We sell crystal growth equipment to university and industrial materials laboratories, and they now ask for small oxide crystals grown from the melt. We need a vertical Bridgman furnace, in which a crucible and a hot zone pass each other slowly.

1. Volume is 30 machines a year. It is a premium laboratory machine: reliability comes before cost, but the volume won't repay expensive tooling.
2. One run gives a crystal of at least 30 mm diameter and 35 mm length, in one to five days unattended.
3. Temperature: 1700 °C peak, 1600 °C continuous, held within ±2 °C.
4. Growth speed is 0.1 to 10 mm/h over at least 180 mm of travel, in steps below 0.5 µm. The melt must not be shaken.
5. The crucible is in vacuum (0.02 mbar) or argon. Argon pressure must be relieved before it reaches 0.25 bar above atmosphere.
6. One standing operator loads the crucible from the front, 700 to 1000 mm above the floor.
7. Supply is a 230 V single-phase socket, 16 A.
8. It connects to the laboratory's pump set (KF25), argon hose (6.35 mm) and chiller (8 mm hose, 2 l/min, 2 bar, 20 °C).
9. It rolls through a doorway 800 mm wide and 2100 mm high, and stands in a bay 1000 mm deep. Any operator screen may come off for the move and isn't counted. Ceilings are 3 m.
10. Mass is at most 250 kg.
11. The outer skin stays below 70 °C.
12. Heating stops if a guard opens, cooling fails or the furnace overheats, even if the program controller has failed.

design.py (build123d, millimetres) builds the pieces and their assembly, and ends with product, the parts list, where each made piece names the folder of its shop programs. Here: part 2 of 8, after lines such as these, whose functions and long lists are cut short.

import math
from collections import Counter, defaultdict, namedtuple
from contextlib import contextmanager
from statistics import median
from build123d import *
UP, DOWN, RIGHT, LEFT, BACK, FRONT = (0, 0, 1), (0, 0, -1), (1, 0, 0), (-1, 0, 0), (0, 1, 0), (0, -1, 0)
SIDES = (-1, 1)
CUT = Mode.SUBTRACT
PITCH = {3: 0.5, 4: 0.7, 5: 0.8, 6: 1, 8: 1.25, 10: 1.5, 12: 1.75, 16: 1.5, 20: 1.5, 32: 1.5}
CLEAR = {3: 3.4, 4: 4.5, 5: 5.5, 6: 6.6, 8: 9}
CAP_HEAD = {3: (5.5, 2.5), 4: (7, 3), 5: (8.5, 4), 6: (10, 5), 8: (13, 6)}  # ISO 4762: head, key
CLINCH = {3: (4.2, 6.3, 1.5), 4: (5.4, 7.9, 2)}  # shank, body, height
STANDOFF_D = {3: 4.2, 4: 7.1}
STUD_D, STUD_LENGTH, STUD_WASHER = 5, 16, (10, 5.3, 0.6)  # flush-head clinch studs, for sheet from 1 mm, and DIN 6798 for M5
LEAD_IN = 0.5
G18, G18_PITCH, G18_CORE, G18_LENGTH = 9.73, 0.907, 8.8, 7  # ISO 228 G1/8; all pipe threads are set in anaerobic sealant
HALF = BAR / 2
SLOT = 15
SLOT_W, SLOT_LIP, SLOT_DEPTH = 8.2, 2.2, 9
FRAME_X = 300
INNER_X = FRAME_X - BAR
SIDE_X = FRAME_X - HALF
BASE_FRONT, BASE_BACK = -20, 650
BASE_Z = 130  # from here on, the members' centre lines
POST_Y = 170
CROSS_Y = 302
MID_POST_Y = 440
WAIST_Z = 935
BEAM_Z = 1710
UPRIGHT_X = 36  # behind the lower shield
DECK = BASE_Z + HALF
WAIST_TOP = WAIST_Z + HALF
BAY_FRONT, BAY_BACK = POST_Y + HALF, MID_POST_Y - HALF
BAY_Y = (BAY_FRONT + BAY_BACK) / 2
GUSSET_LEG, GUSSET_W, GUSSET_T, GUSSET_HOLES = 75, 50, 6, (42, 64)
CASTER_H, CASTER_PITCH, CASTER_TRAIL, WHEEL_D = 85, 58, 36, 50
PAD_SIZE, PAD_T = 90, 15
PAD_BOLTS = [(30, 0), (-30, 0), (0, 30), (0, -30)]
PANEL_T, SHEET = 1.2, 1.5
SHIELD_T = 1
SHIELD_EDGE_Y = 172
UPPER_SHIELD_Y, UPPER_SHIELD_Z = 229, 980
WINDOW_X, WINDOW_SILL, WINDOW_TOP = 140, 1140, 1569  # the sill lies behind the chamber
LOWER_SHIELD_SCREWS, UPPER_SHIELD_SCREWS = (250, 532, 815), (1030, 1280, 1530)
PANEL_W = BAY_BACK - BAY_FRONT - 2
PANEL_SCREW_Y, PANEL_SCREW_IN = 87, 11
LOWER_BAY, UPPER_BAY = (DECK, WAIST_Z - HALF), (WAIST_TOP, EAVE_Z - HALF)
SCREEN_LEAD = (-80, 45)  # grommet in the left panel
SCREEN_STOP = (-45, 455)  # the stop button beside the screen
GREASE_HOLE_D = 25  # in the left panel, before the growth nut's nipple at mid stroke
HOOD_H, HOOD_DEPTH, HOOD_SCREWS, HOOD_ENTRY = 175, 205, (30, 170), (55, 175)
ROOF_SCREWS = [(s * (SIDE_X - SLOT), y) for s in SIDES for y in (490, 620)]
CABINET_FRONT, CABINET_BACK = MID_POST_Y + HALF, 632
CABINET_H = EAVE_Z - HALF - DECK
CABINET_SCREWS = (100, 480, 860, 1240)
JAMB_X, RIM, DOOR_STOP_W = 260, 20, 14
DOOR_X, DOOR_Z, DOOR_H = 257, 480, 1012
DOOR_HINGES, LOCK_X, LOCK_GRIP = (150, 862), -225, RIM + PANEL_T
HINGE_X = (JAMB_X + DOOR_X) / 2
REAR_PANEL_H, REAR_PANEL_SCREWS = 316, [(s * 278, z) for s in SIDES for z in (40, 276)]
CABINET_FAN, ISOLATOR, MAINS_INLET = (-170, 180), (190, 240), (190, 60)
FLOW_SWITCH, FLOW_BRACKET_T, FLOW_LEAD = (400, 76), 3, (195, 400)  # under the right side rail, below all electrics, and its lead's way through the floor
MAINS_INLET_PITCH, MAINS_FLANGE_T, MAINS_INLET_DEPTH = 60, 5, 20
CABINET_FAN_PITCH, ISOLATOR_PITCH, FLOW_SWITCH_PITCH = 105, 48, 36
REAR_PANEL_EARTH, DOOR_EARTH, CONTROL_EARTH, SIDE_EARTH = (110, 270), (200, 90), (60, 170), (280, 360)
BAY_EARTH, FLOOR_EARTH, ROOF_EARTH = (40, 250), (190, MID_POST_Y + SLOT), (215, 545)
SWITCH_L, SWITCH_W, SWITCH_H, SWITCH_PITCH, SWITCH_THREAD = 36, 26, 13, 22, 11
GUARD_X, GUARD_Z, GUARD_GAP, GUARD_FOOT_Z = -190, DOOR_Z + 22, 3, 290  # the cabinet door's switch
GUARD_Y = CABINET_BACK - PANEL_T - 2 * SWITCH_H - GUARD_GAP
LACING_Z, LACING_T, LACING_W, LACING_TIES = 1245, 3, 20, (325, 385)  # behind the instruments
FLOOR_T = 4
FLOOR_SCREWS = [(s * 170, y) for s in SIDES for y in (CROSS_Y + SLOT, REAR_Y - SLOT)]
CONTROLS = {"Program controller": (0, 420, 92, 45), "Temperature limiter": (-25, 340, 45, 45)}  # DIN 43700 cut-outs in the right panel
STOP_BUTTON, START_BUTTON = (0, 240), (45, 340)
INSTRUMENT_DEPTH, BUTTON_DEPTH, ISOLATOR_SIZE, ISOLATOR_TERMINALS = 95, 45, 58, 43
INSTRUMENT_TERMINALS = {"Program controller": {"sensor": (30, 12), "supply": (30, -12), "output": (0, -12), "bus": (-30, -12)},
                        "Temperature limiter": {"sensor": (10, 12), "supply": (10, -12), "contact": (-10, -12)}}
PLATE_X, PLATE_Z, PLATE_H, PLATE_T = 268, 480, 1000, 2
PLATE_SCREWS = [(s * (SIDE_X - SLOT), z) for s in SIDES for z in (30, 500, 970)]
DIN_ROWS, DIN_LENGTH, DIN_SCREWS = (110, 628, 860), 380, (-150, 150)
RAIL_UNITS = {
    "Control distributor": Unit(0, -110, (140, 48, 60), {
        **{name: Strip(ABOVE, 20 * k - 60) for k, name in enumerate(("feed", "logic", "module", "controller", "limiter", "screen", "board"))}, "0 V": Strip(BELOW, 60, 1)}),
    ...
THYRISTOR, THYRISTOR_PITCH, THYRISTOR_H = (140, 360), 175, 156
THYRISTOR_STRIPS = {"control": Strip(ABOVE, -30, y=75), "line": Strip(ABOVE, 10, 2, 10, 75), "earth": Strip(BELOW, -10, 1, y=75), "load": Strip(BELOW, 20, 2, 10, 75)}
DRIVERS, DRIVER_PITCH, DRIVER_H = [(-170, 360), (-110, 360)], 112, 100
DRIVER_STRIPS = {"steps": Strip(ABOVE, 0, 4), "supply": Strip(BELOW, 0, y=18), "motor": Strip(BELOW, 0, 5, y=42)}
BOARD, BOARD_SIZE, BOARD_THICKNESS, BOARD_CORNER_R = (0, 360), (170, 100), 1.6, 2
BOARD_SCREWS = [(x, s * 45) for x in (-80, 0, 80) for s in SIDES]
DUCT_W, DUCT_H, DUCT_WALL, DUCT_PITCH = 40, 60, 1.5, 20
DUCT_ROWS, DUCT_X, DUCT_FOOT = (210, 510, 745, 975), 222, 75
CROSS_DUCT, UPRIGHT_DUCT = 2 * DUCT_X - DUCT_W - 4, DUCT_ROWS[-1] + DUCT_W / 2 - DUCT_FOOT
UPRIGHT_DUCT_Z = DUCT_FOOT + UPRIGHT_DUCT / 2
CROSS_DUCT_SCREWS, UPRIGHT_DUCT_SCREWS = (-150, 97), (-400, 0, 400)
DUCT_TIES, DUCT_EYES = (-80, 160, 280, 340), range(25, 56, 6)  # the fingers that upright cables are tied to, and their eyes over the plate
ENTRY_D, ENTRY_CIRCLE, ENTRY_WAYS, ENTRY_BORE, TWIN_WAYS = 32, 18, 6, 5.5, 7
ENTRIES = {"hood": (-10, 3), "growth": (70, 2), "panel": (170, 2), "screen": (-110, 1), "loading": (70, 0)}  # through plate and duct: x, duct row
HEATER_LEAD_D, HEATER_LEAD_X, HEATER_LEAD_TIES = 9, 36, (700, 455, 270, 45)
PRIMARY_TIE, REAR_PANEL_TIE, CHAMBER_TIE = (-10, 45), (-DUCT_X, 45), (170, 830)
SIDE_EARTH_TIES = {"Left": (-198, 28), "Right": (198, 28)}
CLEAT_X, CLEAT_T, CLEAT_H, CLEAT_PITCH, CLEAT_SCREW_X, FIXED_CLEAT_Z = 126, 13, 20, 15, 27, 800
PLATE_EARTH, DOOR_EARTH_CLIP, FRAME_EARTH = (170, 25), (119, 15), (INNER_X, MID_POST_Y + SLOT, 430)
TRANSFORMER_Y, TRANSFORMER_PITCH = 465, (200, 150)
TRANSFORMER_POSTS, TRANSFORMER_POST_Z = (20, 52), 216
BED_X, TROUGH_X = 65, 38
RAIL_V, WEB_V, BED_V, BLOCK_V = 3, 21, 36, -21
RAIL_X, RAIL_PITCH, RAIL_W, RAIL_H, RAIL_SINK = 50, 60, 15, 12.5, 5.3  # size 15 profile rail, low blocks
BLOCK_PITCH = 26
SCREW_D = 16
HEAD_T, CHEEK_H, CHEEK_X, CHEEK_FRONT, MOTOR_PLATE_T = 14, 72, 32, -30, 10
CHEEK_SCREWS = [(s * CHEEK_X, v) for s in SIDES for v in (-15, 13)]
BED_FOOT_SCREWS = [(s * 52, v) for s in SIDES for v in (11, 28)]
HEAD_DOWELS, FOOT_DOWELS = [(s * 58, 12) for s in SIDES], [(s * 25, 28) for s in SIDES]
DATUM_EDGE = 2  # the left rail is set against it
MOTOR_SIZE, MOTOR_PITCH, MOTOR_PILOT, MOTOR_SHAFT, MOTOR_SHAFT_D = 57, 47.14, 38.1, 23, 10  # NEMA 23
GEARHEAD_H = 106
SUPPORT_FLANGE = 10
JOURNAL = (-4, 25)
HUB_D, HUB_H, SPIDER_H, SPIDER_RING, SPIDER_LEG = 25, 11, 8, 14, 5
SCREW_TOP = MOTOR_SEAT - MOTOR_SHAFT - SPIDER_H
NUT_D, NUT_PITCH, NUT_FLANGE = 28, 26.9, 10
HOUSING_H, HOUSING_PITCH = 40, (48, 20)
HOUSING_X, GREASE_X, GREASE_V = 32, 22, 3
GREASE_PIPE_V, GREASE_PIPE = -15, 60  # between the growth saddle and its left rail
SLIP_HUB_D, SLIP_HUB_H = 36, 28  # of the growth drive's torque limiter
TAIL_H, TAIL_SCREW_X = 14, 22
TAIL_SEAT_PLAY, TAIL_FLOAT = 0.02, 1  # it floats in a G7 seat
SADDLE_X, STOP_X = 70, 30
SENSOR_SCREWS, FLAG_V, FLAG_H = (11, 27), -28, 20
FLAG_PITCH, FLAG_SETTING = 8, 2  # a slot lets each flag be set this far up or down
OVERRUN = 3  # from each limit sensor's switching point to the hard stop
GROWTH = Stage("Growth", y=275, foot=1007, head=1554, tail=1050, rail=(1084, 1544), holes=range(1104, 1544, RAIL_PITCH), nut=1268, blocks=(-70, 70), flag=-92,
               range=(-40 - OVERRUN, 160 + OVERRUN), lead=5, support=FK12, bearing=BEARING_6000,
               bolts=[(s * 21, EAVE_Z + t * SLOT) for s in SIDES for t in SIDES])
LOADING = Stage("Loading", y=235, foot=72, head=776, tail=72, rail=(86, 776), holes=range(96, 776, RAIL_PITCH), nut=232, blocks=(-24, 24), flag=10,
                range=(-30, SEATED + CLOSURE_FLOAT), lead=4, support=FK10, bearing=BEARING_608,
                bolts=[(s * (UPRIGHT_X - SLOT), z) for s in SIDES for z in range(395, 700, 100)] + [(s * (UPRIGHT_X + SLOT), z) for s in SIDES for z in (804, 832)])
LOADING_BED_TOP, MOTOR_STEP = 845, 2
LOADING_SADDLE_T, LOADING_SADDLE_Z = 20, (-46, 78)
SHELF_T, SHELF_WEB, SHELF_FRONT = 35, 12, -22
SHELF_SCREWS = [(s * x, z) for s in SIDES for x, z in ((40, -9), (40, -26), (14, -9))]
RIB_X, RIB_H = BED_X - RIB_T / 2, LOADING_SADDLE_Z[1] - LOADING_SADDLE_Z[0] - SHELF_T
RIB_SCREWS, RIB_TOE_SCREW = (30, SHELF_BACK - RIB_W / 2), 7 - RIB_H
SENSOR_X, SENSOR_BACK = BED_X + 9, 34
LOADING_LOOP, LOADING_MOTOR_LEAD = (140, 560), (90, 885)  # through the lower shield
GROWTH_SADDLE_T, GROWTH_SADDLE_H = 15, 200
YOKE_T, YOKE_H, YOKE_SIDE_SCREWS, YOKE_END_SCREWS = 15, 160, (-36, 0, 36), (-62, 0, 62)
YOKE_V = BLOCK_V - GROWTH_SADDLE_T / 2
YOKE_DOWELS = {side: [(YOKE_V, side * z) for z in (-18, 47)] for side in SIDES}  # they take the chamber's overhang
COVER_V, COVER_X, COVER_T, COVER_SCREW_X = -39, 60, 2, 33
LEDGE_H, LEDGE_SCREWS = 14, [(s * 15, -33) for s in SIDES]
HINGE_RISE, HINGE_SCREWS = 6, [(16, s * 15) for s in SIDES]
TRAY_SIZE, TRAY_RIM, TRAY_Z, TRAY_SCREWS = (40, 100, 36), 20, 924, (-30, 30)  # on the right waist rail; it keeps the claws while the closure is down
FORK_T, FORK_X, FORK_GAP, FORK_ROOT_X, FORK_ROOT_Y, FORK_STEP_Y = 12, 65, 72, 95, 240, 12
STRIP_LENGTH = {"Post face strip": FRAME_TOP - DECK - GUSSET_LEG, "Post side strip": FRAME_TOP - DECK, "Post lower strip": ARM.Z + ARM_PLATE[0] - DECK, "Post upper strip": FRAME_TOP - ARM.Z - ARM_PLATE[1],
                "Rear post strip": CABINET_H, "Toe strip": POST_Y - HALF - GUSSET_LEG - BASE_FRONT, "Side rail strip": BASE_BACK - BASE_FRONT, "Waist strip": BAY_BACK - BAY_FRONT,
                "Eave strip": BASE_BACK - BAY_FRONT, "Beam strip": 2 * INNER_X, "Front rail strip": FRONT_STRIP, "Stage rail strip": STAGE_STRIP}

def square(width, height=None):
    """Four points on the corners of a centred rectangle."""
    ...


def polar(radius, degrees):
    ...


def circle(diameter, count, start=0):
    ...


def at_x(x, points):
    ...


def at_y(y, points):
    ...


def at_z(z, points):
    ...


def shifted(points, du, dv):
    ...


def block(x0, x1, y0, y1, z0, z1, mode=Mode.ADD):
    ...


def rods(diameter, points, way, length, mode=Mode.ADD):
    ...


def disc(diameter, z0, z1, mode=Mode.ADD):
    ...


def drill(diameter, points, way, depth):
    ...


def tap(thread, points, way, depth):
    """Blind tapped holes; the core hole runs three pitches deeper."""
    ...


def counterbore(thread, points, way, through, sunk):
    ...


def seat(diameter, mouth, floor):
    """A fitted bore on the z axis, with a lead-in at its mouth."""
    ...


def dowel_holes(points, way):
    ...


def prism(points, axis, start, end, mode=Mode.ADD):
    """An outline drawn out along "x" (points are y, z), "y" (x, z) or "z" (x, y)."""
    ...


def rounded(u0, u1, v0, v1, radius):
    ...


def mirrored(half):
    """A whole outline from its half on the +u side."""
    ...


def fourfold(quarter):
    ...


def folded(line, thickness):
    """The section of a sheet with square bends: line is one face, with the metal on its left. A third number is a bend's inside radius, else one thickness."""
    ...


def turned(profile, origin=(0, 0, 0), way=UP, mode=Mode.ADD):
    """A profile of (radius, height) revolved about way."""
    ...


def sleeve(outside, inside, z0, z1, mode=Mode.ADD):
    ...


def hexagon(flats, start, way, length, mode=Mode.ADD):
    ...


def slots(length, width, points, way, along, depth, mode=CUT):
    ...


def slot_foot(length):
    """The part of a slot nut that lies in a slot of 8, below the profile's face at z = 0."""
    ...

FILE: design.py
def make_slot_strip(name):
    """The black cover strip; its two legs snap behind the lips of a slot of 8."""
    with BuildPart() as strip:
        prism(mirrored([(4.4, 0.8), (5, 0), (4, 0), (4, -SLOT_LIP), (4.5, -SLOT_LIP), (3.8, -5), (3.3, -5), (3.3, -0.2)]), "x", 0, STRIP_LENGTH[name])
    return strip.part


def make_panel_block():
    with BuildPart() as holder:
        slot_foot(20)
        block(-10, 10, -3.9, 3.9, -0.7, 0)
        prism([(-10, 0), (10, 0), (10, 20, 4), (-10, 20, 4)], "y", PANEL_T - SLOT, SLOT - PANEL_T)
        drill(4, [(0, -SLOT, PANEL_SCREW_IN)], BACK, 2 * SLOT)
    return holder.part


def make_caster_pad():
    with BuildPart() as pad:
        prism(rounded(-PAD_SIZE / 2, PAD_SIZE / 2, -PAD_SIZE / 2, PAD_SIZE / 2, 2), "z", 0, PAD_T)
        counterbore(6, at_z(0, PAD_BOLTS), UP, PAD_T, 7)
        drill(6, at_z(0, square(CASTER_PITCH)), UP, PAD_T)
    return pad.part


def make_caster_plate():
    with BuildPart() as plate:
        prism(rounded(-36.5, 36.5, -36.5, 36.5, 7), "z", CASTER_H - 4, CASTER_H)
        disc(54, CASTER_H - 8, CASTER_H - 4)
        turned([(0, 66), (14, 66), (14, 70), (10, 70), (10, CASTER_H - 8), (0, CASTER_H - 8)])
        drill(CLEAR[6], at_z(CASTER_H, square(CASTER_PITCH)), DOWN, 4)
    return plate.part


def make_caster_body():
    """The wheel trails toward +x."""
    with BuildPart() as body:
        turned([(0, 10), (31, 10), (34, 15, 5), (34, 60, 20), (28, CASTER_H - 8), (0, CASTER_H - 8)], (1, 0, 0))
        prism([(0, 10), (48, 10, 10), (48, 46, 20), (20, 70), (0, 70)], "y", -21, 21)
        turned([(0, 65.9), (14.1, 65.9), (14.1, 70.1), (10.1, 70.1), (10.1, CASTER_H), (0, CASTER_H)], mode=CUT)
        drill(WHEEL_D + 4, [(CASTER_TRAIL, -13, WHEEL_D / 2)], BACK, 26)
        rods(8, [(CASTER_TRAIL, -23, WHEEL_D / 2)], BACK, 46)
        block(-40, 9, -40, 40, 44, 58, CUT)  # window for the thumbwheel
        drill(12, [(-12, 0, 0)], UP, 64)
    return body.part


def make_caster_wheel():
    with BuildPart() as wheel:
        turned([(4.05, -12.9), (WHEEL_D / 2, -12.9, 4), (WHEEL_D / 2, 12.9, 4), (4.05, 12.9)], (CASTER_TRAIL, 0, WHEEL_D / 2), BACK)
    return wheel.part


def make_caster_foot():
    with BuildPart() as foot:
        turned([(0, 3), (20, 3, 2), (20, 10), (6, 10), (6, 64), (0, 64)], (-12, 0, 0))
    return foot.part


def make_caster_thumbwheel():
    with BuildPart() as wheel:
        rods(40, [(-12, 0, 45)], UP, 12)
        drill(5, at_z(45, shifted(circle(41, 12), -12, 0)), UP, 12)
        drill(12, [(-12, 0, 45)], UP, 12)
    return wheel.part


# ---------------------------------------------------------------- Shields and panels

def shield(back, height, screw_heights):
    """A stainless channel between the front posts; its rear face lies at y = back."""
    prism(folded([(INNER_X, SHIELD_EDGE_Y), (INNER_X, back), (-INNER_X, back), (-INNER_X, SHIELD_EDGE_Y)], SHIELD_T), "z", 0, height)
    drill(CLEAR[6], [(-INNER_X, POST_Y + SLOT, z) for z in screw_heights], RIGHT, 2 * INNER_X)


def lower_shield_leads():
    return [LOADING_MOTOR_LEAD] + [(SENSOR_X, z) for z in sensor_heights(LOADING)]


def make_lower_shield():
    with BuildPart() as sheet:
        shield(CROSS_Y - HALF, UPPER_SHIELD_Z - DECK, [z - DECK for z in LOWER_SHIELD_SCREWS])
        block(-INNER_X, INNER_X, CROSS_Y - HALF - 3, CROSS_Y, LOWER_BAY[1] - DECK, UPPER_SHIELD_Z, CUT)  # the back ends under the cross rail
        drill(8, at_y(CROSS_Y - HALF, shifted(LOADING.bolts, 0, -DECK)), FRONT, SHIELD_T)
        drill(10, at_y(CROSS_Y - HALF, shifted(lower_shield_leads(), 0, -DECK)), FRONT, SHIELD_T)
        drill(16.2, at_y(CROSS_Y - HALF, shifted([LOADING_LOOP], 0, -DECK)), FRONT, SHIELD_T)
    return sheet.part


def make_upper_shield():
    height = BEAM_Z - HALF - UPPER_SHIELD_Z
    with BuildPart() as sheet:
        shield(UPPER_SHIELD_Y, height, [z - UPPER_SHIELD_Z for z in UPPER_SHIELD_SCREWS])
        prism(rounded(-WINDOW_X, WINDOW_X, WINDOW_SILL - UPPER_SHIELD_Z, WINDOW_TOP - UPPER_SHIELD_Z, 2), "y", UPPER_SHIELD_Y - SHIELD_T, UPPER_SHIELD_Y, CUT)
        block(-FORK_X - 2, FORK_X + 2, UPPER_SHIELD_Y - SHIELD_T, UPPER_SHIELD_Y, 0, GROWTH.foot + LEDGE_H - UPPER_SHIELD_Z, CUT)  # for the lower fork and the stage cover's screws
        block(-INNER_X, INNER_X, SHIELD_EDGE_Y, POST_Y + GUSSET_W / 2 + 2, height - GUSSET_LEG - 2, height, CUT)  # room for the gussets
    return sheet.part


def side_panel(bay):
    """Fills a bay with 1 of play all round; z = 0 is the rail under it."""
    height = bay[1] - bay[0]
    prism(rounded(-PANEL_W / 2, PANEL_W / 2, 1, height - 1, 2), "x", -PANEL_T, 0)
    drill(CLEAR[4], at_x(0, shifted(square(2 * PANEL_SCREW_Y, height - 2 * PANEL_SCREW_IN), 0, height / 2)), LEFT, PANEL_T)


def make_lower_side_panel():
    with BuildPart() as panel:
        side_panel(LOWER_BAY)
        drill(STUD_D, at_x(0, [BAY_EARTH]), LEFT, PANEL_T)
    return panel.part


def grease_hole():
    return GROWTH.y + GREASE_PIPE_V - BAY_Y, GROWTH.nut + sum(GROWTH.range) / 2 - WAIST_TOP


def make_upper_side_panel():
    with BuildPart() as panel:
        side_panel(UPPER_BAY)
        drill(16, at_x(0, [SCREEN_LEAD]), LEFT, PANEL_T)
        drill(22.3, at_x(0, [SCREEN_STOP]), LEFT, PANEL_T)  # IEC 60947-5-1, 22 mm
        drill(GREASE_HOLE_D, at_x(0, [grease_hole()]), LEFT, PANEL_T)
    return panel.part


def make_control_panel():
    with BuildPart() as panel:
        side_panel(UPPER_BAY)
        for y, z, width, height in CONTROLS.values():
            block(-PANEL_T, 0, y - width / 2, y + width / 2, z - height / 2, z + height / 2, CUT)
        drill(22.3, at_x(0, [STOP_BUTTON, START_BUTTON]), LEFT, PANEL_T)  # IEC 60947-5-1, 22 mm
        drill(STUD_D, at_x(0, [CONTROL_EARTH]), LEFT, PANEL_T)
    return panel.part


def make_hood():
    """Covers the growth drive behind the top beam; y = 0 is its open front."""
    x, bend = INNER_X + 0.5, 2 * PANEL_T
    with BuildPart() as hood:
        prism(folded([(-SIDE_X, 0), (-x, 0), (-x, HOOD_H - PANEL_T), (x, HOOD_H - PANEL_T), (x, 0), (SIDE_X, 0)], PANEL_T), "y", 0, HOOD_DEPTH - bend - 1)
        prism(folded([(10, HOOD_H - PANEL_T), (HOOD_DEPTH - PANEL_T, HOOD_H - PANEL_T), (HOOD_DEPTH - PANEL_T, 0)], PANEL_T), "x", bend + 1 - INNER_X, INNER_X - bend - 1)
        prism(rounded(-32, 32, GROWTH.y - BAY_FRONT - 32, GROWTH.y - BAY_FRONT + 32, 5), "z", HOOD_H - PANEL_T, HOOD_H, CUT)
        drill(CLEAR[6], [(s * (SIDE_X - SLOT), y, 0) for s in SIDES for y in HOOD_SCREWS], UP, PANEL_T)
        slots(70, 5, [(x, HOOD_DEPTH, HOOD_H / 2) for x in range(-150, 151, 20)], FRONT, UP, PANEL_T)  # air outlet
        drill(ENTRY_D, at_z(HOOD_H, [HOOD_ENTRY]), DOWN, PANEL_T)
    return hood.part


def make_roof():
    with BuildPart() as roof:
        prism(rounded(-FRAME_X, FRAME_X, BAY_FRONT + HOOD_DEPTH, BASE_BACK, 2), "z", 0, PANEL_T)
        drill(CLEAR[6], at_z(0, ROOF_SCREWS), UP, PANEL_T)
        drill(STUD_D, at_z(0, [ROOF_EARTH]), UP, PANEL_T)
    return roof.part


def cabinet_hinge_screws(side):
    """Heights from the deck; side 1 is the jamb, -1 the door."""
    return [(HINGE_X + side * x, DOOR_Z - DECK + z + dz) for z in DOOR_HINGES for x, dz in HINGE_SCREWS]


def cabinet_side(*rebate):
    prism(folded([(SIDE_X, CABINET_FRONT), (FRAME_X, CABINET_FRONT), (FRAME_X, CABINET_BACK), (JAMB_X, CABINET_BACK), (JAMB_X, CABINET_BACK - RIM), *rebate], PANEL_T), "z", 0, CABINET_H - 1)
    drill(CLEAR[6], [(SIDE_X + SLOT, CABINET_FRONT, z) for z in CABINET_SCREWS], BACK, PANEL_T)
    drill(CLINCH[4][0], at_y(CABINET_BACK, [p for p in REAR_PANEL_SCREWS if p[0] > 0]), FRONT, PANEL_T)
    drill(STUD_D, at_y(CABINET_BACK, [SIDE_EARTH]), FRONT, PANEL_T)


def make_right_cabinet_side():
    with BuildPart() as side:
        cabinet_side()
        drill(CLINCH[4][0], at_y(CABINET_BACK, cabinet_hinge_screws(1)), FRONT, PANEL_T)
    return side.part


def make_left_cabinet_side():
    """The door's rim shuts on the rebate of its jamb, and the lock's cam closes behind it."""
    with BuildPart() as side:
        cabinet_side((JAMB_X - DOOR_STOP_W, CABINET_BACK - RIM))
        mirror(about=Plane.YZ, mode=Mode.REPLACE)
    return side.part


def guard_screws(z):
    return [(GUARD_X + s * SWITCH_PITCH / 2, z) for s in SIDES]


def make_switch_bracket():
    """Reaches up from the rear panel, round the door's rim, and holds the switch before the magnet; z = 0 is the deck."""
    knee, top = GUARD_FOOT_Z + 16, GUARD_Z - DECK
    with BuildPart() as part:
        prism(folded([(CABINET_BACK, GUARD_FOOT_Z - 10), (CABINET_BACK, knee), (GUARD_Y, knee), (GUARD_Y, top + 13)], SHEET), "x", GUARD_X - 20, GUARD_X + 20)
        drill(CLINCH[4][0], at_y(CABINET_BACK, guard_screws(GUARD_FOOT_Z)), FRONT, SHEET)
        drill(CLEAR[4], at_y(GUARD_Y, guard_screws(top)), FRONT, SHEET)
        slots(34, 8, [(GUARD_X, GUARD_Y, top + 13)], FRONT, UP, SHEET)  # open upward, for the switch's lead
    return part.part


def make_cabinet_door():
    """A shallow tray; its outer face is y = 0."""
    relief = 2 * PANEL_T + 0.5
    with BuildPart() as door:
        prism(folded([(DOOR_X, -RIM), (DOOR_X, 0), (-DOOR_X, 0), (-DOOR_X, -RIM)], PANEL_T), "z", relief, DOOR_H - relief)
        prism(folded([(-RIM, 0), (0, 0), (0, DOOR_H), (-RIM, DOOR_H)], PANEL_T), "x", relief - DOOR_X, DOOR_X - relief)
        drill(CLINCH[4][0], at_y(0, shifted(cabinet_hinge_screws(-1), 0, DECK - DOOR_Z)), FRONT, PANEL_T)
        drill(22.2, [(LOCK_X, 0, DOOR_H / 2)], FRONT, PANEL_T)
        drill(STUD_D, at_y(0, [DOOR_EARTH]), FRONT, PANEL_T)
        drill(CLEAR[4], at_y(0, guard_screws(GUARD_Z - DOOR_Z)), FRONT, PANEL_T)
        slots(70, 5, [(x, 0, DOOR_H - 90) for x in range(-150, 151, 20)], FRONT, UP, PANEL_T)
    return door.part


def make_lock_housing():
    with BuildPart() as housing:
        turned([(6, -18), (11.1, -18), (11.1, 0), (14, 0), (12.5, 4), (6, 4)])
    return housing.part


def make_lock_spindle():
    """Only a square key turns it, as there is mains behind the door."""
    with BuildPart() as spindle:
        turned([(0, -LOCK_GRIP), (5.95, -LOCK_GRIP), (5.95, 4), (9, 4), (7.5, 6), (0, 6)])
        block(-3, 3, -3, 3, -3, 6, CUT)
        block(-4, 4, -4, 4, -LOCK_GRIP - 3, -LOCK_GRIP)
    return spindle.part


def make_lock_cam():
    with BuildPart() as cam:
        prism(rounded(-35, 10, -9, 9, 4), "z", -LOCK_GRIP - 3, -LOCK_GRIP)
        block(-4, 4, -4, 4, -LOCK_GRIP - 3, -LOCK_GRIP, CUT)
    return cam.part


def flow_bracket_screws(z):
    return [(FLOW_SWITCH[0] + s * FLOW_SWITCH_PITCH / 2, z) for s in SIDES]


def make_flow_bracket():
    """Hangs on the right side rail, so that a leak at the flow switch drips on the floor."""
    y, z = FLOW_SWITCH
    with BuildPart() as plate:
        prism(rounded(y - 30, y + 30, z - 14, BASE_Z - 3, 4), "x", 0, FLOW_BRACKET_T)
        drill(CLEAR[6], at_x(0, flow_bracket_screws(BASE_Z - SLOT)), RIGHT, FLOW_BRACKET_T)
        drill(CLEAR[4], at_x(0, flow_bracket_screws(z)), RIGHT, FLOW_BRACKET_T)
        drill(12, at_x(0, [FLOW_SWITCH]), RIGHT, FLOW_BRACKET_T)
    return plate.part


def make_claw_tray():
    width, length, height = TRAY_SIZE
    end, relief = length / 2, 2 * PANEL_T + 0.5
    with BuildPart() as tray:
        prism(folded([(0, height), (0, 0), (width, 0), (width, TRAY_RIM)], PANEL_T), "y", relief - end, end - relief)
        prism(folded([(-end, TRAY_RIM), (-end, 0), (end, 0), (end, TRAY_RIM)], PANEL_T), "x", relief, width - relief)
        drill(CLEAR[6], [(0, y, WAIST_Z + SLOT - TRAY_Z) for y in TRAY_SCREWS], RIGHT, PANEL_T)
    return tray.part


def mains_inlet_screws():
    return shifted(square(MAINS_INLET_PITCH), *MAINS_INLET)


def make_rear_panel():
    fan_x, fan_z = CABINET_FAN
    with BuildPart() as panel:
        prism(rounded(-292, 292, 2, REAR_PANEL_H, 3), "y", 0, PANEL_T)
        drill(CLEAR[4], at_y(0, REAR_PANEL_SCREWS + shifted(square(CABINET_FAN_PITCH), fan_x, fan_z) + shifted(square(ISOLATOR_PITCH), *ISOLATOR)), BACK, PANEL_T)
        slots(86, 5, [(fan_x + x, 0, fan_z) for x in range(-40, 41, 8)], BACK, UP, PANEL_T)
        drill(12, at_y(0, [ISOLATOR]), BACK, PANEL_T)
        drill(45, at_y(0, [MAINS_INLET]), BACK, PANEL_T)
        drill(CLINCH[4][0], at_y(0, mains_inlet_screws()), BACK, PANEL_T)
        drill(STUD_D, at_y(0, [REAR_PANEL_EARTH]), BACK, PANEL_T)
        drill(CLEAR[4], at_y(0, guard_screws(GUARD_FOOT_Z)), BACK, PANEL_T)
    return panel.part


def transformer_bolts():
    return shifted(square(*TRANSFORMER_PITCH), 0, TRANSFORMER_Y)


def make_cabinet_floor():
    notch = UPRIGHT_X + HALF + 2
    with BuildPart() as floor:
        prism(mirrored([(notch, CROSS_Y + HALF + 2, 2), (notch, CROSS_Y, 2), (INNER_X - 2, CROSS_Y, 2), (INNER_X - 2, CABINET_BACK - 2, 2)]), "z", 0, FLOOR_T)
        drill(CLEAR[6], at_z(0, FLOOR_SCREWS), UP, FLOOR_T)
        drill(CLEAR[8], at_z(0, transformer_bolts()), UP, FLOOR_T)
        drill(STUD_D, at_z(0, [FLOOR_EARTH]), UP, FLOOR_T)
        drill(10, at_z(0, [FLOW_LEAD]), UP, FLOOR_T)
    return floor.part


# ---------------------------------------------------------------- Electrics

def plate_unit_screws():
    thyristor = [(THYRISTOR[0] + x, THYRISTOR[1] + z) for x, z in square(50, THYRISTOR_PITCH)]
    return thyristor + [(x, z + s * DRIVER_PITCH / 2) for x, z in DRIVERS for s in SIDES]


def duct_screws():
    return [(x, z) for x in CROSS_DUCT_SCREWS for z in DUCT_ROWS] + [(s * DUCT_X, UPRIGHT_DUCT_Z + z) for s in SIDES for z in UPRIGHT_DUCT_SCREWS]


def cleat_screws(z):
    return [(CLEAT_X + s * CLEAT_SCREW_X, z) for s in SIDES]


def rail_screws():
    return [(x, z) for x in DIN_SCREWS for z in DIN_ROWS]


def plate_nuts():
    return plate_unit_screws() + rail_screws() + duct_screws() + [DOOR_EARTH_CLIP]


def make_mounting_plate():
    with BuildPart() as plate:
        prism(rounded(-PLATE_X, PLATE_X, 0, PLATE_H, 3), "y", 0, PLATE_T)
        drill(CLEAR[6], at_y(0, PLATE_SCREWS), BACK, PLATE_T)
        drill(CLINCH[4][0], at_y(0, plate_nuts() + cleat_screws(FIXED_CLEAT_Z)), BACK, PLATE_T)
        drill(STANDOFF_D[3], at_y(0, shifted(BOARD_SCREWS, *BOARD)), BACK, PLATE_T)
        drill(STUD_D, at_y(0, [PLATE_EARTH]), BACK, PLATE_T)
        drill(ENTRY_D, [(x, 0, DUCT_ROWS[row]) for x, row in ENTRIES.values()], BACK, PLATE_T)
        bridges = [(HEATER_LEAD_X, z) for z in HEATER_LEAD_TIES] + [PRIMARY_TIE, REAR_PANEL_TIE, CHAMBER_TIE, *SIDE_EARTH_TIES.values()]
        slots(10, 3, [(x + s * (HEATER_LEAD_D + 1), 0, z) for s in SIDES for x, z in bridges], BACK, UP, PLATE_T)  # for cable ties
    return plate.part


def duct(length):
    """A slotted channel along x, with its floor on z = 0."""
    last = (length / 2 - DUCT_PITCH / 2) // DUCT_PITCH * DUCT_PITCH + DUCT_PITCH / 2
    block(-length / 2, length / 2, -DUCT_W / 2, DUCT_W / 2, 0, DUCT_H)
    block(-length / 2, length / 2, DUCT_WALL - DUCT_W / 2, DUCT_W / 2 - DUCT_WALL, DUCT_WALL, DUCT_H, CUT)
    for side in SIDES:
        block(-length / 2, length / 2, side * (DUCT_W / 2 - 0.5), side * DUCT_W / 2, DUCT_H - 6, DUCT_H - 3, CUT)  # the cover's catch
    with Locations([(x, 0, DUCT_H / 2 + 8) for x in range(-int(last), int(last) + 1, DUCT_PITCH)]):
        Box(DUCT_PITCH / 2, DUCT_W, DUCT_H, mode=CUT)


def make_cross_duct():
    with BuildPart() as part:
        duct(CROSS_DUCT)
        drill(CLEAR[4], [(x, 0, 0) for x in CROSS_DUCT_SCREWS], UP, DUCT_WALL)
        drill(ENTRY_D + 3, sorted({(x, 0, 0) for x, _ in ENTRIES.values()}), UP, DUCT_WALL)
    return part.part


def make_upright_duct():
    """Its fingers are broken out where the cross ducts meet it, and some have eyes for cable ties."""
    with BuildPart() as part:
        duct(UPRIGHT_DUCT)
        drill(CLEAR[4], [(x, 0, 0) for x in UPRIGHT_DUCT_SCREWS], UP, DUCT_WALL)
        with Locations([(z - UPRIGHT_DUCT_Z, 0, DUCT_H / 2 + 8) for z in DUCT_ROWS]):
            Box(DUCT_W, DUCT_W, DUCT_H, mode=CUT)
        with Locations([(x, 0, z) for x in DUCT_TIES for z in DUCT_EYES]):
            Box(6, DUCT_W, 2.5, mode=CUT)
    return part.part


def make_duct_cover(length):
    side = DUCT_W / 2
    with BuildPart() as cover:
        prism(mirrored([(side + 1.2, DUCT_H + 1.2, 1), (side + 1.2, DUCT_H - 5.5), (side + 0.1, DUCT_H - 5.5), (side - 0.4, DUCT_H - 3), (side + 0.1, DUCT_H - 3), (side + 0.1, DUCT_H)]), "x", -length / 2, length / 2)
    return cover.part


def make_cable_cleat():
    """Presses the three strands of the growth loop against the face at z = 0."""
    with BuildPart() as cleat:
        prism(rounded(-CLEAT_SCREW_X - 6, CLEAT_SCREW_X + 6, 0, CLEAT_T, 1), "y", -CLEAT_H / 2, CLEAT_H / 2)
        slots(2 * HEATER_LEAD_D, HEATER_LEAD_D, [(k * CLEAT_PITCH, -CLEAT_H / 2, -0.2) for k in (-1, 0, 1)], BACK, UP, CLEAT_H)
        drill(CLEAR[4], [(s * CLEAT_SCREW_X, 0, 0) for s in SIDES], UP, CLEAT_T)
    return cleat.part


def lacing_screws():
    return [(MID_POST_Y + s * SLOT, LACING_Z) for s in SIDES]


def make_lacing_bar():
    """Stands forward from the right rear post; the control panel's loom is tied to it."""
    with BuildPart() as bar:
        prism(rounded(LACING_TIES[0] - 15, CABINET_FRONT - 5, LACING_Z - LACING_W / 2, LACING_Z + LACING_W / 2, 4), "x", -LACING_T, 0)
        drill(CLEAR[6], at_x(0, lacing_screws()), LEFT, LACING_T)
    return bar.part


def make_earth_stud():
    """Its ribbed head lies flush in the sheet's far face and takes the nut's pull; the head is left out"""
    r = STUD_D / 2
    with BuildPart() as stud:
        turned([(0, 0), (r, 0), (r, STUD_LENGTH - 0.6), (r - 0.6, STUD_LENGTH), (0, STUD_LENGTH)])
    return stud.part


def make_din_rail():
    """IEC 60715 top hat, 35 x 7.5."""
    with BuildPart() as rail:
        prism([(y, z) for z, y in mirrored([(13.5, 0), (13.5, 6.5), (17.5, 6.5), (17.5, 7.5), (12.5, 7.5), (12.5, 1)])], "x", -DIN_LENGTH / 2, DIN_LENGTH / 2)
        drill(CLEAR[4], [(x, 0, 0) for x in DIN_SCREWS], BACK, 1)
    return rail.part


def terminal_row(middle, ways, pitch, row, inward):
    """The wire entries of a row of screw terminals."""
    drill(min(0.7 * pitch, 6), [Vector(middle) + Vector(row) * pitch * (k - (ways - 1) / 2) for k in range(ways)], inward, 9)


def terminal_strips(strips, height):
    for strip in strips.values():
        terminal_row((strip.x, strip.y, strip.side * height / 2), strip.ways, strip.pitch, RIGHT, (0, 0, -strip.side))


def make_rail_unit(name):
    """A unit that clips onto the top-hat rail, with a terminal step above and below."""
    width, height, depth = RAIL_UNITS[name].size
    step = height / 2 - min(18, height / 4)
    with BuildPart() as unit:
        prism([(y, z) for z, y in mirrored([(17.6, 7.5), (17.6, 6.5), (17, 6.5), (18, 3), (height / 2, 3), (height / 2, 0.7 * depth), (step, 0.7 * depth), (step, depth)])], "x", -width / 2, width / 2)
        terminal_strips(RAIL_UNITS[name].strips, height)
    return unit.part


def make_thyristor_unit():
    with BuildPart() as unit:
        block(-40, 40, 0, 3, -95, 95)
        block(-40, 40, 3, 125, -THYRISTOR_H / 2, THYRISTOR_H / 2)
        terminal_strips(THYRISTOR_STRIPS, THYRISTOR_H)
        for x in range(-30, 31, 10):
            block(x - 3, x + 3, 8, 60, -THYRISTOR_H / 2, THYRISTOR_H / 2, CUT)  # heat sink
        drill(CLEAR[4], at_y(0, square(50, THYRISTOR_PITCH)), BACK, 3)
    return unit.part


def make_stepper_driver():
    with BuildPart() as driver:
        block(-17, 17, 0, 3, -61, 61)
        block(-17, 17, 3, 76, -DRIVER_H / 2, DRIVER_H / 2)
        terminal_strips(DRIVER_STRIPS, DRIVER_H)
        drill(CLEAR[4], [(0, 0, s * DRIVER_PITCH / 2) for s in SIDES], BACK, 3)
    return driver.part


def make_interlock_board():
    width, height = BOARD_SIZE
    with BuildPart() as board:
        prism(rounded(-width / 2, width / 2, -height / 2, height / 2, BOARD_CORNER_R), "z", 0, BOARD_THICKNESS)
        drill(3.2, at_z(0, BOARD_SCREWS), UP, BOARD_THICKNESS)
    return board.part


def make_transformer():
    with BuildPart() as transformer:
        block(-120, 120, -45, 45, 4, 204)  # EI 240 core
        prism(rounded(-78, 78, -85, 85, 30), "z", 46, 162)  # windings
        block(-120, 120, -88, 88, 0, 4)
        block(-70, 70, -15, 15, 204, 228)  # terminal board
        terminal_row((0, 15, TRANSFORMER_POST_Z), 3, 10, RIGHT, FRONT)
        for x in TRANSFORMER_POSTS:
            rods(8, [(x, -15, TRANSFORMER_POST_Z)], FRONT, 14)
            hexagon(13, (x, -17, TRANSFORMER_POST_Z), FRONT, 6.5)
        for side in SIDES:
            turned([(10, -3), (18, -3), (18, 3), (10, 3)], (side * 100, 0, 219), RIGHT)  # lifting eyes
        drill(CLEAR[8], at_z(0, square(*TRANSFORMER_PITCH)), UP, 4)
    return transformer.part

def make_panel_instrument(name):
    _, _, width, height = CONTROLS[name]
    with BuildPart() as instrument:
        block(-width / 2, width / 2, -height / 2, height / 2, -INSTRUMENT_DEPTH, 0)
        prism(rounded(-width / 2 - 2, width / 2 + 2, -height / 2 - 1.5, height / 2 + 1.5, 2), "z", 0, 7)
        block(5 - width / 2, width / 2 - 5, -6, height / 2 - 4, 6.5, 7, CUT)
        prism(mirrored([(width / 2 + 0.5, -PANEL_T), (width / 2, -8)]), "y", -8, 8)  # panel clips
        for use, middle in INSTRUMENT_TERMINALS[name].items():
            terminal_row((*middle, -INSTRUMENT_DEPTH), 3 if use in ("sensor", "supply") else 2, 5, RIGHT, UP)  # the third ways join the cable's screen to earth
    return instrument.part


def make_stop_button():
    with BuildPart() as button:
        turned([(0, -BUTTON_DEPTH), (11.15, -BUTTON_DEPTH), (11.15, 0), (15, 0), (15, 10), (10, 10), (10, 18), (20, 18), (20, 30, 8), (0, 30)])
        terminal_row((0, 0, -BUTTON_DEPTH), 2, 5, RIGHT, UP)
    return button.part


def make_start_button():
    with BuildPart() as button:
        turned([(0, -BUTTON_DEPTH), (11.15, -BUTTON_DEPTH), (11.15, 0), (15, 0), (14, 10), (11, 10), (11, 12, 1), (0, 12)])
        terminal_row((0, 0, -BUTTON_DEPTH), 4, 5, RIGHT, UP)
    return button.part


def make_mains_inlet():
    """IEC 60309-2, 2P+E, 16 A, 6 h"""
    with BuildPart() as inlet:
        prism(rounded(-37.5, 37.5, -37.5, 37.5, 6), "z", 0, MAINS_FLANGE_T)
        disc(44, -MAINS_INLET_DEPTH, 12)
        sleeve(43.5, 38, 12, 49)
        rods(7, [(*polar(8.75, 270), 12)], UP, 36)
        rods(5, [(*polar(8.75, angle), 12) for angle in (30, 150)], UP, 36)
        drill(CLEAR[4], at_z(0, square(MAINS_INLET_PITCH)), UP, MAINS_FLANGE_T)
        terminal_row((0, 0, -MAINS_INLET_DEPTH), 3, 12, RIGHT, UP)
    return inlet.part


def make_isolator():
    with BuildPart() as switch:
        block(-ISOLATOR_SIZE / 2, ISOLATOR_SIZE / 2, -ISOLATOR_SIZE / 2, ISOLATOR_SIZE / 2, -60, -PANEL_T)
        for side in SIDES:
            terminal_row((0, side * ISOLATOR_SIZE / 2, -ISOLATOR_TERMINALS), 2, 14, RIGHT, (0, -side, 0))
        drill(4, at_z(-PANEL_T, square(ISOLATOR_PITCH)), DOWN, 10)
    return switch.part


def make_isolator_knob():
    with BuildPart() as knob:
        prism(rounded(-32, 32, -32, 32, 5), "z", 0, 6)
        disc(50, 6, 16)
        prism(rounded(-6, 6, -27, 27, 4), "z", 16, 32)
        drill(CLEAR[4], at_z(0, square(ISOLATOR_PITCH)), UP, 6)
    return knob.part


def make_flow_switch():
    """In the cooling water's return; the water runs along x, and its potted lead leaves the boss."""
    with BuildPart() as switch:
        prism(rounded(-13, 13, 0, 28, 2), "x", -30, 30)
        disc(11, -5, 0)
        drill(6, [(-30, 0, 17)], RIGHT, 60)
        drill(G18, [(-30, 0, 17), (30 - G18_LENGTH, 0, 17)], RIGHT, G18_LENGTH)
        drill(4, [(s * FLOW_SWITCH_PITCH / 2, 0, 0) for s in SIDES], UP, 9)
    return switch.part


# ---------------------------------------------------------------- Screw stages

def stop_screws(stage):
    """At each end the heads of two screws meet the nut housing."""
    reach = HOUSING_H / 2 + CAP_HEAD[6][0] / 2
    low, high = stage.nut + stage.range[0] - reach, stage.nut + stage.range[1] + reach
    return [(s * STOP_X, z) for z in (low, high) for s in SIDES]


def stroke(stage):
    """The travel between the limit sensors."""
    return [end - s * OVERRUN for s, end in zip(SIDES, stage.range)]


def sensor_heights(stage):
    """A sensor switches as the flag's edge reaches its middle."""
    return [stage.nut + stage.flag + end + s * FLAG_H / 2 for s, end in zip(SIDES, stroke(stage))]


def block_screws(stage):
    """On the saddle, from the nut housing's middle. Short blocks have one row."""
    rows = (-BLOCK_PITCH / 2, BLOCK_PITCH / 2) if stage is GROWTH else (0,)
    return [(a * RAIL_X + b * BLOCK_PITCH / 2, z + row) for a in SIDES for b in SIDES for z in stage.blocks for row in rows]


def head_screws(stage):
    return [(s * x, v) for s in SIDES for x, v in ([(46, 12), (52, 28)] if stage is GROWTH else [(46, 12)])]


def bed(stage, top):
    """A channel with a rail seat on each shoulder and the screw between them; z = 0 is its foot."""
    head = stage.head - stage.foot
    block(-BED_X, BED_X, RAIL_V, BED_V, 0, top - stage.foot)
    block(-TROUGH_X, TROUGH_X, RAIL_V, WEB_V, 0, head, CUT)
    block(-BED_X, -RAIL_X - RAIL_W / 2, RAIL_V - DATUM_EDGE, RAIL_V, 0, head)
    if top > stage.head:
        block(-BED_X, BED_X, RAIL_V, WEB_V + MOTOR_STEP, head, top - stage.foot, CUT)
    with Locations((0, 0, -stage.foot)):
        tap(4, [(s * RAIL_X, RAIL_V, z) for s in SIDES for z in stage.holes], BACK, 10)
        tap(5, at_z(stage.head, head_screws(stage)), DOWN, 13)
        dowel_holes(at_z(stage.head, HEAD_DOWELS), DOWN)
        counterbore(6, at_y(WEB_V, stage.bolts), BACK, BED_V - WEB_V, 7)
        drill(5, [(s * TAIL_SCREW_X, WEB_V, stage.tail + TAIL_H / 2) for s in SIDES], BACK, BED_V - WEB_V)
        drill(6, at_y(WEB_V, stop_screws(stage)), BACK, BED_V - WEB_V)
        tap(3, [(BED_X, v, z) for v in SENSOR_SCREWS for z in sensor_heights(stage)], LEFT, 8)


def make_growth_bed():
    with BuildPart() as part:
        bed(GROWTH, GROWTH.head)
        tap(6, at_z(0, BED_FOOT_SCREWS), UP, 16)
        dowel_holes(at_z(0, FOOT_DOWELS), UP)
    return part.part


def make_loading_bed():
    with BuildPart() as part:
        bed(LOADING, LOADING_BED_TOP)
    return part.part


def rail_section(play=0.0):
    """Size 15 profile rail, with a raceway in each flank."""
    half, top = RAIL_W / 2 + play, RAIL_V - RAIL_H - play
    return mirrored([(half, RAIL_V), (half, -1), (half - 1.8, -2.8), (half - 1.8, -4.2), (half, -6), (half, top)])


def make_guide_rail(stage):
    start, end = stage.rail
    with BuildPart() as rail:
        prism(rail_section(), "z", 0, end - start)
        holes = [(0, RAIL_V - RAIL_H, z - start) for z in stage.holes]
        drill(CLEAR[4], holes, BACK, RAIL_H)
        drill(7.5, holes, BACK, RAIL_SINK)
    return rail.part


def make_guide_block(length, rows):
    with BuildPart() as guide:
        block(-17, 17, BLOCK_V, -1.5, 8 - length / 2, length / 2 - 8)
        block(-16.5, 16.5, BLOCK_V + 0.5, -1.5, -length / 2, length / 2)  # end caps with wipers
        turned([(0, 0), (2.5, 0), (2.5, 2), (1.5, 2.5), (2.2, 4), (1.4, 5.5), (0, 5.5)], (0, BLOCK_V + 4, length / 2))  # grease nipple
        prism(rail_section(0.03), "z", -length / 2, length / 2, CUT)
        drill(4, [(s * BLOCK_PITCH / 2, BLOCK_V, z) for s in SIDES for z in rows], BACK, 7)
    return guide.part


def make_stage_screw(stage):
    """z = 0 is the tail block's top face."""
    head = stage.head - stage.tail - TAIL_H
    shoulder, r, journal, stub = head + JOURNAL[0], SCREW_D / 2, stage.support.journal / 2, stage.support.stub / 2
    tail, abutment, tip = stage.bearing.journal / 2, stage.bearing.shoulder / 2, -stage.bearing.width - 3
    with BuildPart() as screw:
        # the helix and the balls are left out
        turned([(0, tip), (tail - LEAD_IN, tip), (tail, tip + LEAD_IN), (tail, 0), (abutment, 0), (abutment, 2), (r, 4), (r, shoulder),
                (journal, shoulder), (journal, head + 35), (stub, head + 36), (stub, head + SCREW_TOP), (0, head + SCREW_TOP)])
    return screw.part


def make_screw_nut(stage):
    """DIN 69051 form B flange, which carries the housing at z = 0."""
    with BuildPart() as nut:
        disc(48, -NUT_FLANGE, 0)
        block(-24, 24, -20, 20, -NUT_FLANGE, 0, Mode.INTERSECT)
        disc(NUT_D - 0.04, 0, 32)
        disc(SCREW_D + 0.1, -NUT_FLANGE, 32, CUT)
        drill(CLEAR[5], at_z(0, square(NUT_PITCH)), DOWN, NUT_FLANGE)
        drill(3, [(0, GREASE_V, HOUSING_H / 2)], FRONT if stage is GROWTH else RIGHT, NUT_D)  # grease hole
    return nut.part


def nut_housing():
    block(-HOUSING_X, HOUSING_X, BLOCK_V, WEB_V - 2, -HOUSING_H / 2, HOUSING_H / 2)
    seat(NUT_D, -HOUSING_H / 2, HOUSING_H / 2)
    tap(5, at_z(-HOUSING_H / 2, square(NUT_PITCH)), UP, 12)
    tap(5, at_y(BLOCK_V, square(*HOUSING_PITCH)), BACK, 13)


def make_nut_housing():
    """Grease goes from the nipple on top down to a plugged cross hole, and on through the nut's wall."""
    with BuildPart() as housing:
        nut_housing()
        for thread, mouth, way, depth in ((6, (GREASE_X, GREASE_V, HOUSING_H / 2), DOWN, HOUSING_H / 2 + 3), (4, (HOUSING_X, GREASE_V, 0), LEFT, HOUSING_X - 10)):
            drill(thread - PITCH[thread], [mouth], way, depth)
            drill(thread, [mouth], way, thread + 1)
    return housing.part


def make_growth_nut_housing():
    """Grease comes through a pipe from the left, past the cover."""
    mouth = [(-HOUSING_X, GREASE_PIPE_V, 0)]
    with BuildPart() as housing:
        nut_housing()
        drill(6 - PITCH[6], mouth, RIGHT, HOUSING_X + 10)
        drill(6, mouth, RIGHT, 8)
    return housing.part


def make_tail_block(bearing):
    with BuildPart() as tail:
        prism([(-30, -17, 2), (30, -17, 2), (30, WEB_V), (-30, WEB_V)], "z", 0, TAIL_H)
        seat(bearing.outside + TAIL_SEAT_PLAY, TAIL_H, TAIL_H - bearing.width - TAIL_FLOAT)
        disc(bearing.clear, 0, TAIL_H, CUT)
        counterbore(5, [(s * TAIL_SCREW_X, -17, TAIL_H / 2) for s in SIDES], BACK, WEB_V + 17, 8)
    return tail.part


def make_tail_bearing_outer(bearing):
    with BuildPart() as ring:
        sleeve(bearing.outside, bearing.ring + 0.1, 0, bearing.width)
    return ring.part


def make_tail_bearing_inner(bearing):
    with BuildPart() as ring:
        sleeve(bearing.ring, bearing.bore, 0, bearing.width)
    return ring.part


def head_plate(stage, half_width, front, back):
    prism(rounded(-half_width, half_width, front, back, 1), "z", 0, HEAD_T)
    seat(stage.support.pilot, HEAD_T, 0)
    dowel_holes(at_z(0, HEAD_DOWELS), UP)
    drill(4, at_z(0, square(stage.support.pitch)), UP, HEAD_T)
    counterbore(5, at_z(HEAD_T, head_screws(stage)), DOWN, HEAD_T, 5.5)
    counterbore(4, at_z(0, CHEEK_SCREWS), UP, HEAD_T, 6)


def make_growth_head_plate():
    with BuildPart() as plate:
        head_plate(GROWTH, 70, COVER_V - 4, BED_V)
        tap(4, [(s * COVER_SCREW_X, COVER_V - 4, HEAD_T / 2) for s in SIDES], BACK, 8)
        counterbore(4, at_z(HEAD_T, LEDGE_SCREWS), DOWN, HEAD_T, 6)
    return plate.part


def make_loading_head_plate():
    with BuildPart() as plate:
        head_plate(LOADING, BED_X, CHEEK_FRONT, WEB_V)
    return plate.part


def make_support_housing(unit):
    """z = 0 is the face that bears on the head plate."""
    flat, lip, race = unit.square / 2, unit.collar / 2 + 0.05, unit.rings / 2
    with BuildPart() as housing:
        disc(unit.flange, 0, SUPPORT_FLANGE)
        block(-flat, flat, -flat, flat, 0, SUPPORT_FLANGE, Mode.INTERSECT)
        disc(unit.pilot - 0.03, -17, 0)
        turned([(0, -17), (lip, -17), (lip, -12), (race, -12), (race, 4), (lip, 4), (lip, SUPPORT_FLANGE), (0, SUPPORT_FLANGE)], mode=CUT)
        counterbore(4, at_z(SUPPORT_FLANGE, square(unit.pitch)), DOWN, SUPPORT_FLANGE, 4)
    return housing.part


def make_support_rings(unit):
    low, high = JOURNAL[0] - HEAD_T, JOURNAL[1] - HEAD_T
    with BuildPart() as rings:
        sleeve(unit.collar, unit.journal, low, high)
        sleeve(unit.rings - 0.1, unit.journal, -11.98, 3.98)
    return rings.part


def coupling_jaws():
    """Two jaws that stand between the spider's legs."""
    root = SPIDER_LEG / math.sqrt(2)
    with BuildSketch(Plane.XY.offset(HUB_H)) as jaws:
        with PolarLocations(0, 2, 90):
            Polygon((root, 0), (root + HUB_D, -HUB_D), (root + HUB_D, HUB_D), align=None)
        Circle(HUB_D / 2, mode=Mode.INTERSECT)
        Circle(SPIDER_RING / 2 + 0.2, mode=CUT)
    extrude(jaws.sketch, SPIDER_H - 1, dir=UP)


def clamp_hub(z, bore):
    sleeve(HUB_D, bore, z, z + HUB_H)
    block(0, 13, -0.5, 0.5, z, z + HUB_H, CUT)
    drill(5.5, [(8.5, 5, z + HUB_H / 2)], BACK, 8)  # clamp screw's socket


def make_coupling_hub(bore=MOTOR_SHAFT_D):
    with BuildPart() as hub:
        coupling_jaws()
        clamp_hub(0, bore)
    return hub.part


def make_slip_hub():
    """Disc springs press its jaw ring between two friction linings; the inside is left out"""
    foot = HUB_H - SLIP_HUB_H
    with BuildPart() as hub:
        clamp_hub(foot, GROWTH.support.stub)
        sleeve(SLIP_HUB_D, 10.2, foot + HUB_H, HUB_H)
        coupling_jaws()
    return hub.part


def make_coupling_spider():
    with BuildPart() as spider:
        with BuildSketch():
            Circle(SPIDER_RING / 2)
            for angle in (45, 135):
                Rectangle(HUB_D - 1, SPIDER_LEG, rotation=angle)
            Circle(4, mode=CUT)
        extrude(amount=SPIDER_H)
    return spider.part


def make_motor_cheek():
    holes = [(0, v) for x, v in CHEEK_SCREWS if x > 0]
    with BuildPart() as cheek:
        block(-5, 5, CHEEK_FRONT, WEB_V, 0, CHEEK_H)
        tap(4, at_z(0, holes), UP, 12)
        tap(4, at_z(CHEEK_H, holes), DOWN, 12)
    return cheek.part


def make_motor_plate():
    with BuildPart() as plate:
        prism(rounded(-38, 38, -32, 32, 2), "z", 0, MOTOR_PLATE_T)
        seat(MOTOR_PILOT, MOTOR_PLATE_T, 0)
        drill(4, at_z(0, square(MOTOR_PITCH)), UP, MOTOR_PLATE_T)
        counterbore(4, at_z(MOTOR_PLATE_T, CHEEK_SCREWS), DOWN, MOTOR_PLATE_T, 4.5)
    return plate.part


def motor_flange():
    prism(rounded(-MOTOR_SIZE / 2, MOTOR_SIZE / 2, -MOTOR_SIZE / 2, MOTOR_SIZE / 2, 4), "z", 0, 5)
    disc(MOTOR_PILOT - 0.04, -1.6, 0)
    drill(5, at_z(0, square(MOTOR_PITCH)), UP, 5)


def make_loading_motor():
    half = MOTOR_SIZE / 2
    with BuildPart() as motor:
        motor_flange()
        prism(fourfold([(half, -17), (half, 17), (21, 18), (18, 21)]), "z", 5, 70)
        disc(10.1, -2, 20, CUT)
    return motor.part


def make_gearhead():
    half = MOTOR_SIZE / 2
    with BuildPart() as gearhead:
        motor_flange()
        disc(56, 5, GEARHEAD_H - 15)
        prism(rounded(-half, half, -half, half, 8), "z", GEARHEAD_H - 15, GEARHEAD_H)
        disc(10.1, -2, 20, CUT)
    return gearhead.part


def make_growth_motor():
    half = MOTOR_SIZE / 2
    with BuildPart() as motor:
        prism(fourfold([(half, -15), (half, 15), (24, 18), (18, 24)]), "z", 0, 70)
        prism(rounded(-half, half, -half, half, 14), "z", 70, 108)  # brake and encoder cover
        fillet(motor.edges().group_by(Axis.Z)[-1], 5)
    return motor.part


def make_drive_shaft():
    with BuildPart() as shaft:
        disc(MOTOR_SHAFT_D, -MOTOR_SHAFT, 20)
    return shaft.part


def saddle(stage, thickness, low, high):
    """z = 0 is the nut housing's middle."""
    front = BLOCK_V - thickness
    prism(rounded(-SADDLE_X, SADDLE_X, low, high, 1), "y", front, BLOCK_V)
    counterbore(4, at_y(front, block_screws(stage)), BACK, thickness, thickness - 10)
    counterbore(5, at_y(front, square(*HOUSING_PITCH)), BACK, thickness, thickness - 9)
    tap(3, [(SADDLE_X, FLAG_V, stage.flag + s * FLAG_PITCH / 2) for s in SIDES], LEFT, 7)


def make_growth_saddle():
    with BuildPart() as part:
        saddle(GROWTH, GROWTH_SADDLE_T, -GROWTH_SADDLE_H / 2, GROWTH_SADDLE_H / 2)
        for side in SIDES:
            tap(6, [(side * SADDLE_X, YOKE_V, z) for z in YOKE_SIDE_SCREWS], (-side, 0, 0), 14)
            dowel_holes(at_x(side * SADDLE_X, YOKE_DOWELS[side]), (-side, 0, 0))
    return part.part


def make_loading_saddle():
    with BuildPart() as part:
        saddle(LOADING, LOADING_SADDLE_T, *LOADING_SADDLE_Z)
        counterbore(6, at_y(BLOCK_V, shifted(SHELF_SCREWS, 0, LOADING_SADDLE_Z[1])), FRONT, LOADING_SADDLE_T, 7)
        drill(5, [(s * RIB_X, BLOCK_V, LOADING_SADDLE_Z[1] - SHELF_T + RIB_TOE_SCREW) for s in SIDES], FRONT, LOADING_SADDLE_T)
    return part.part
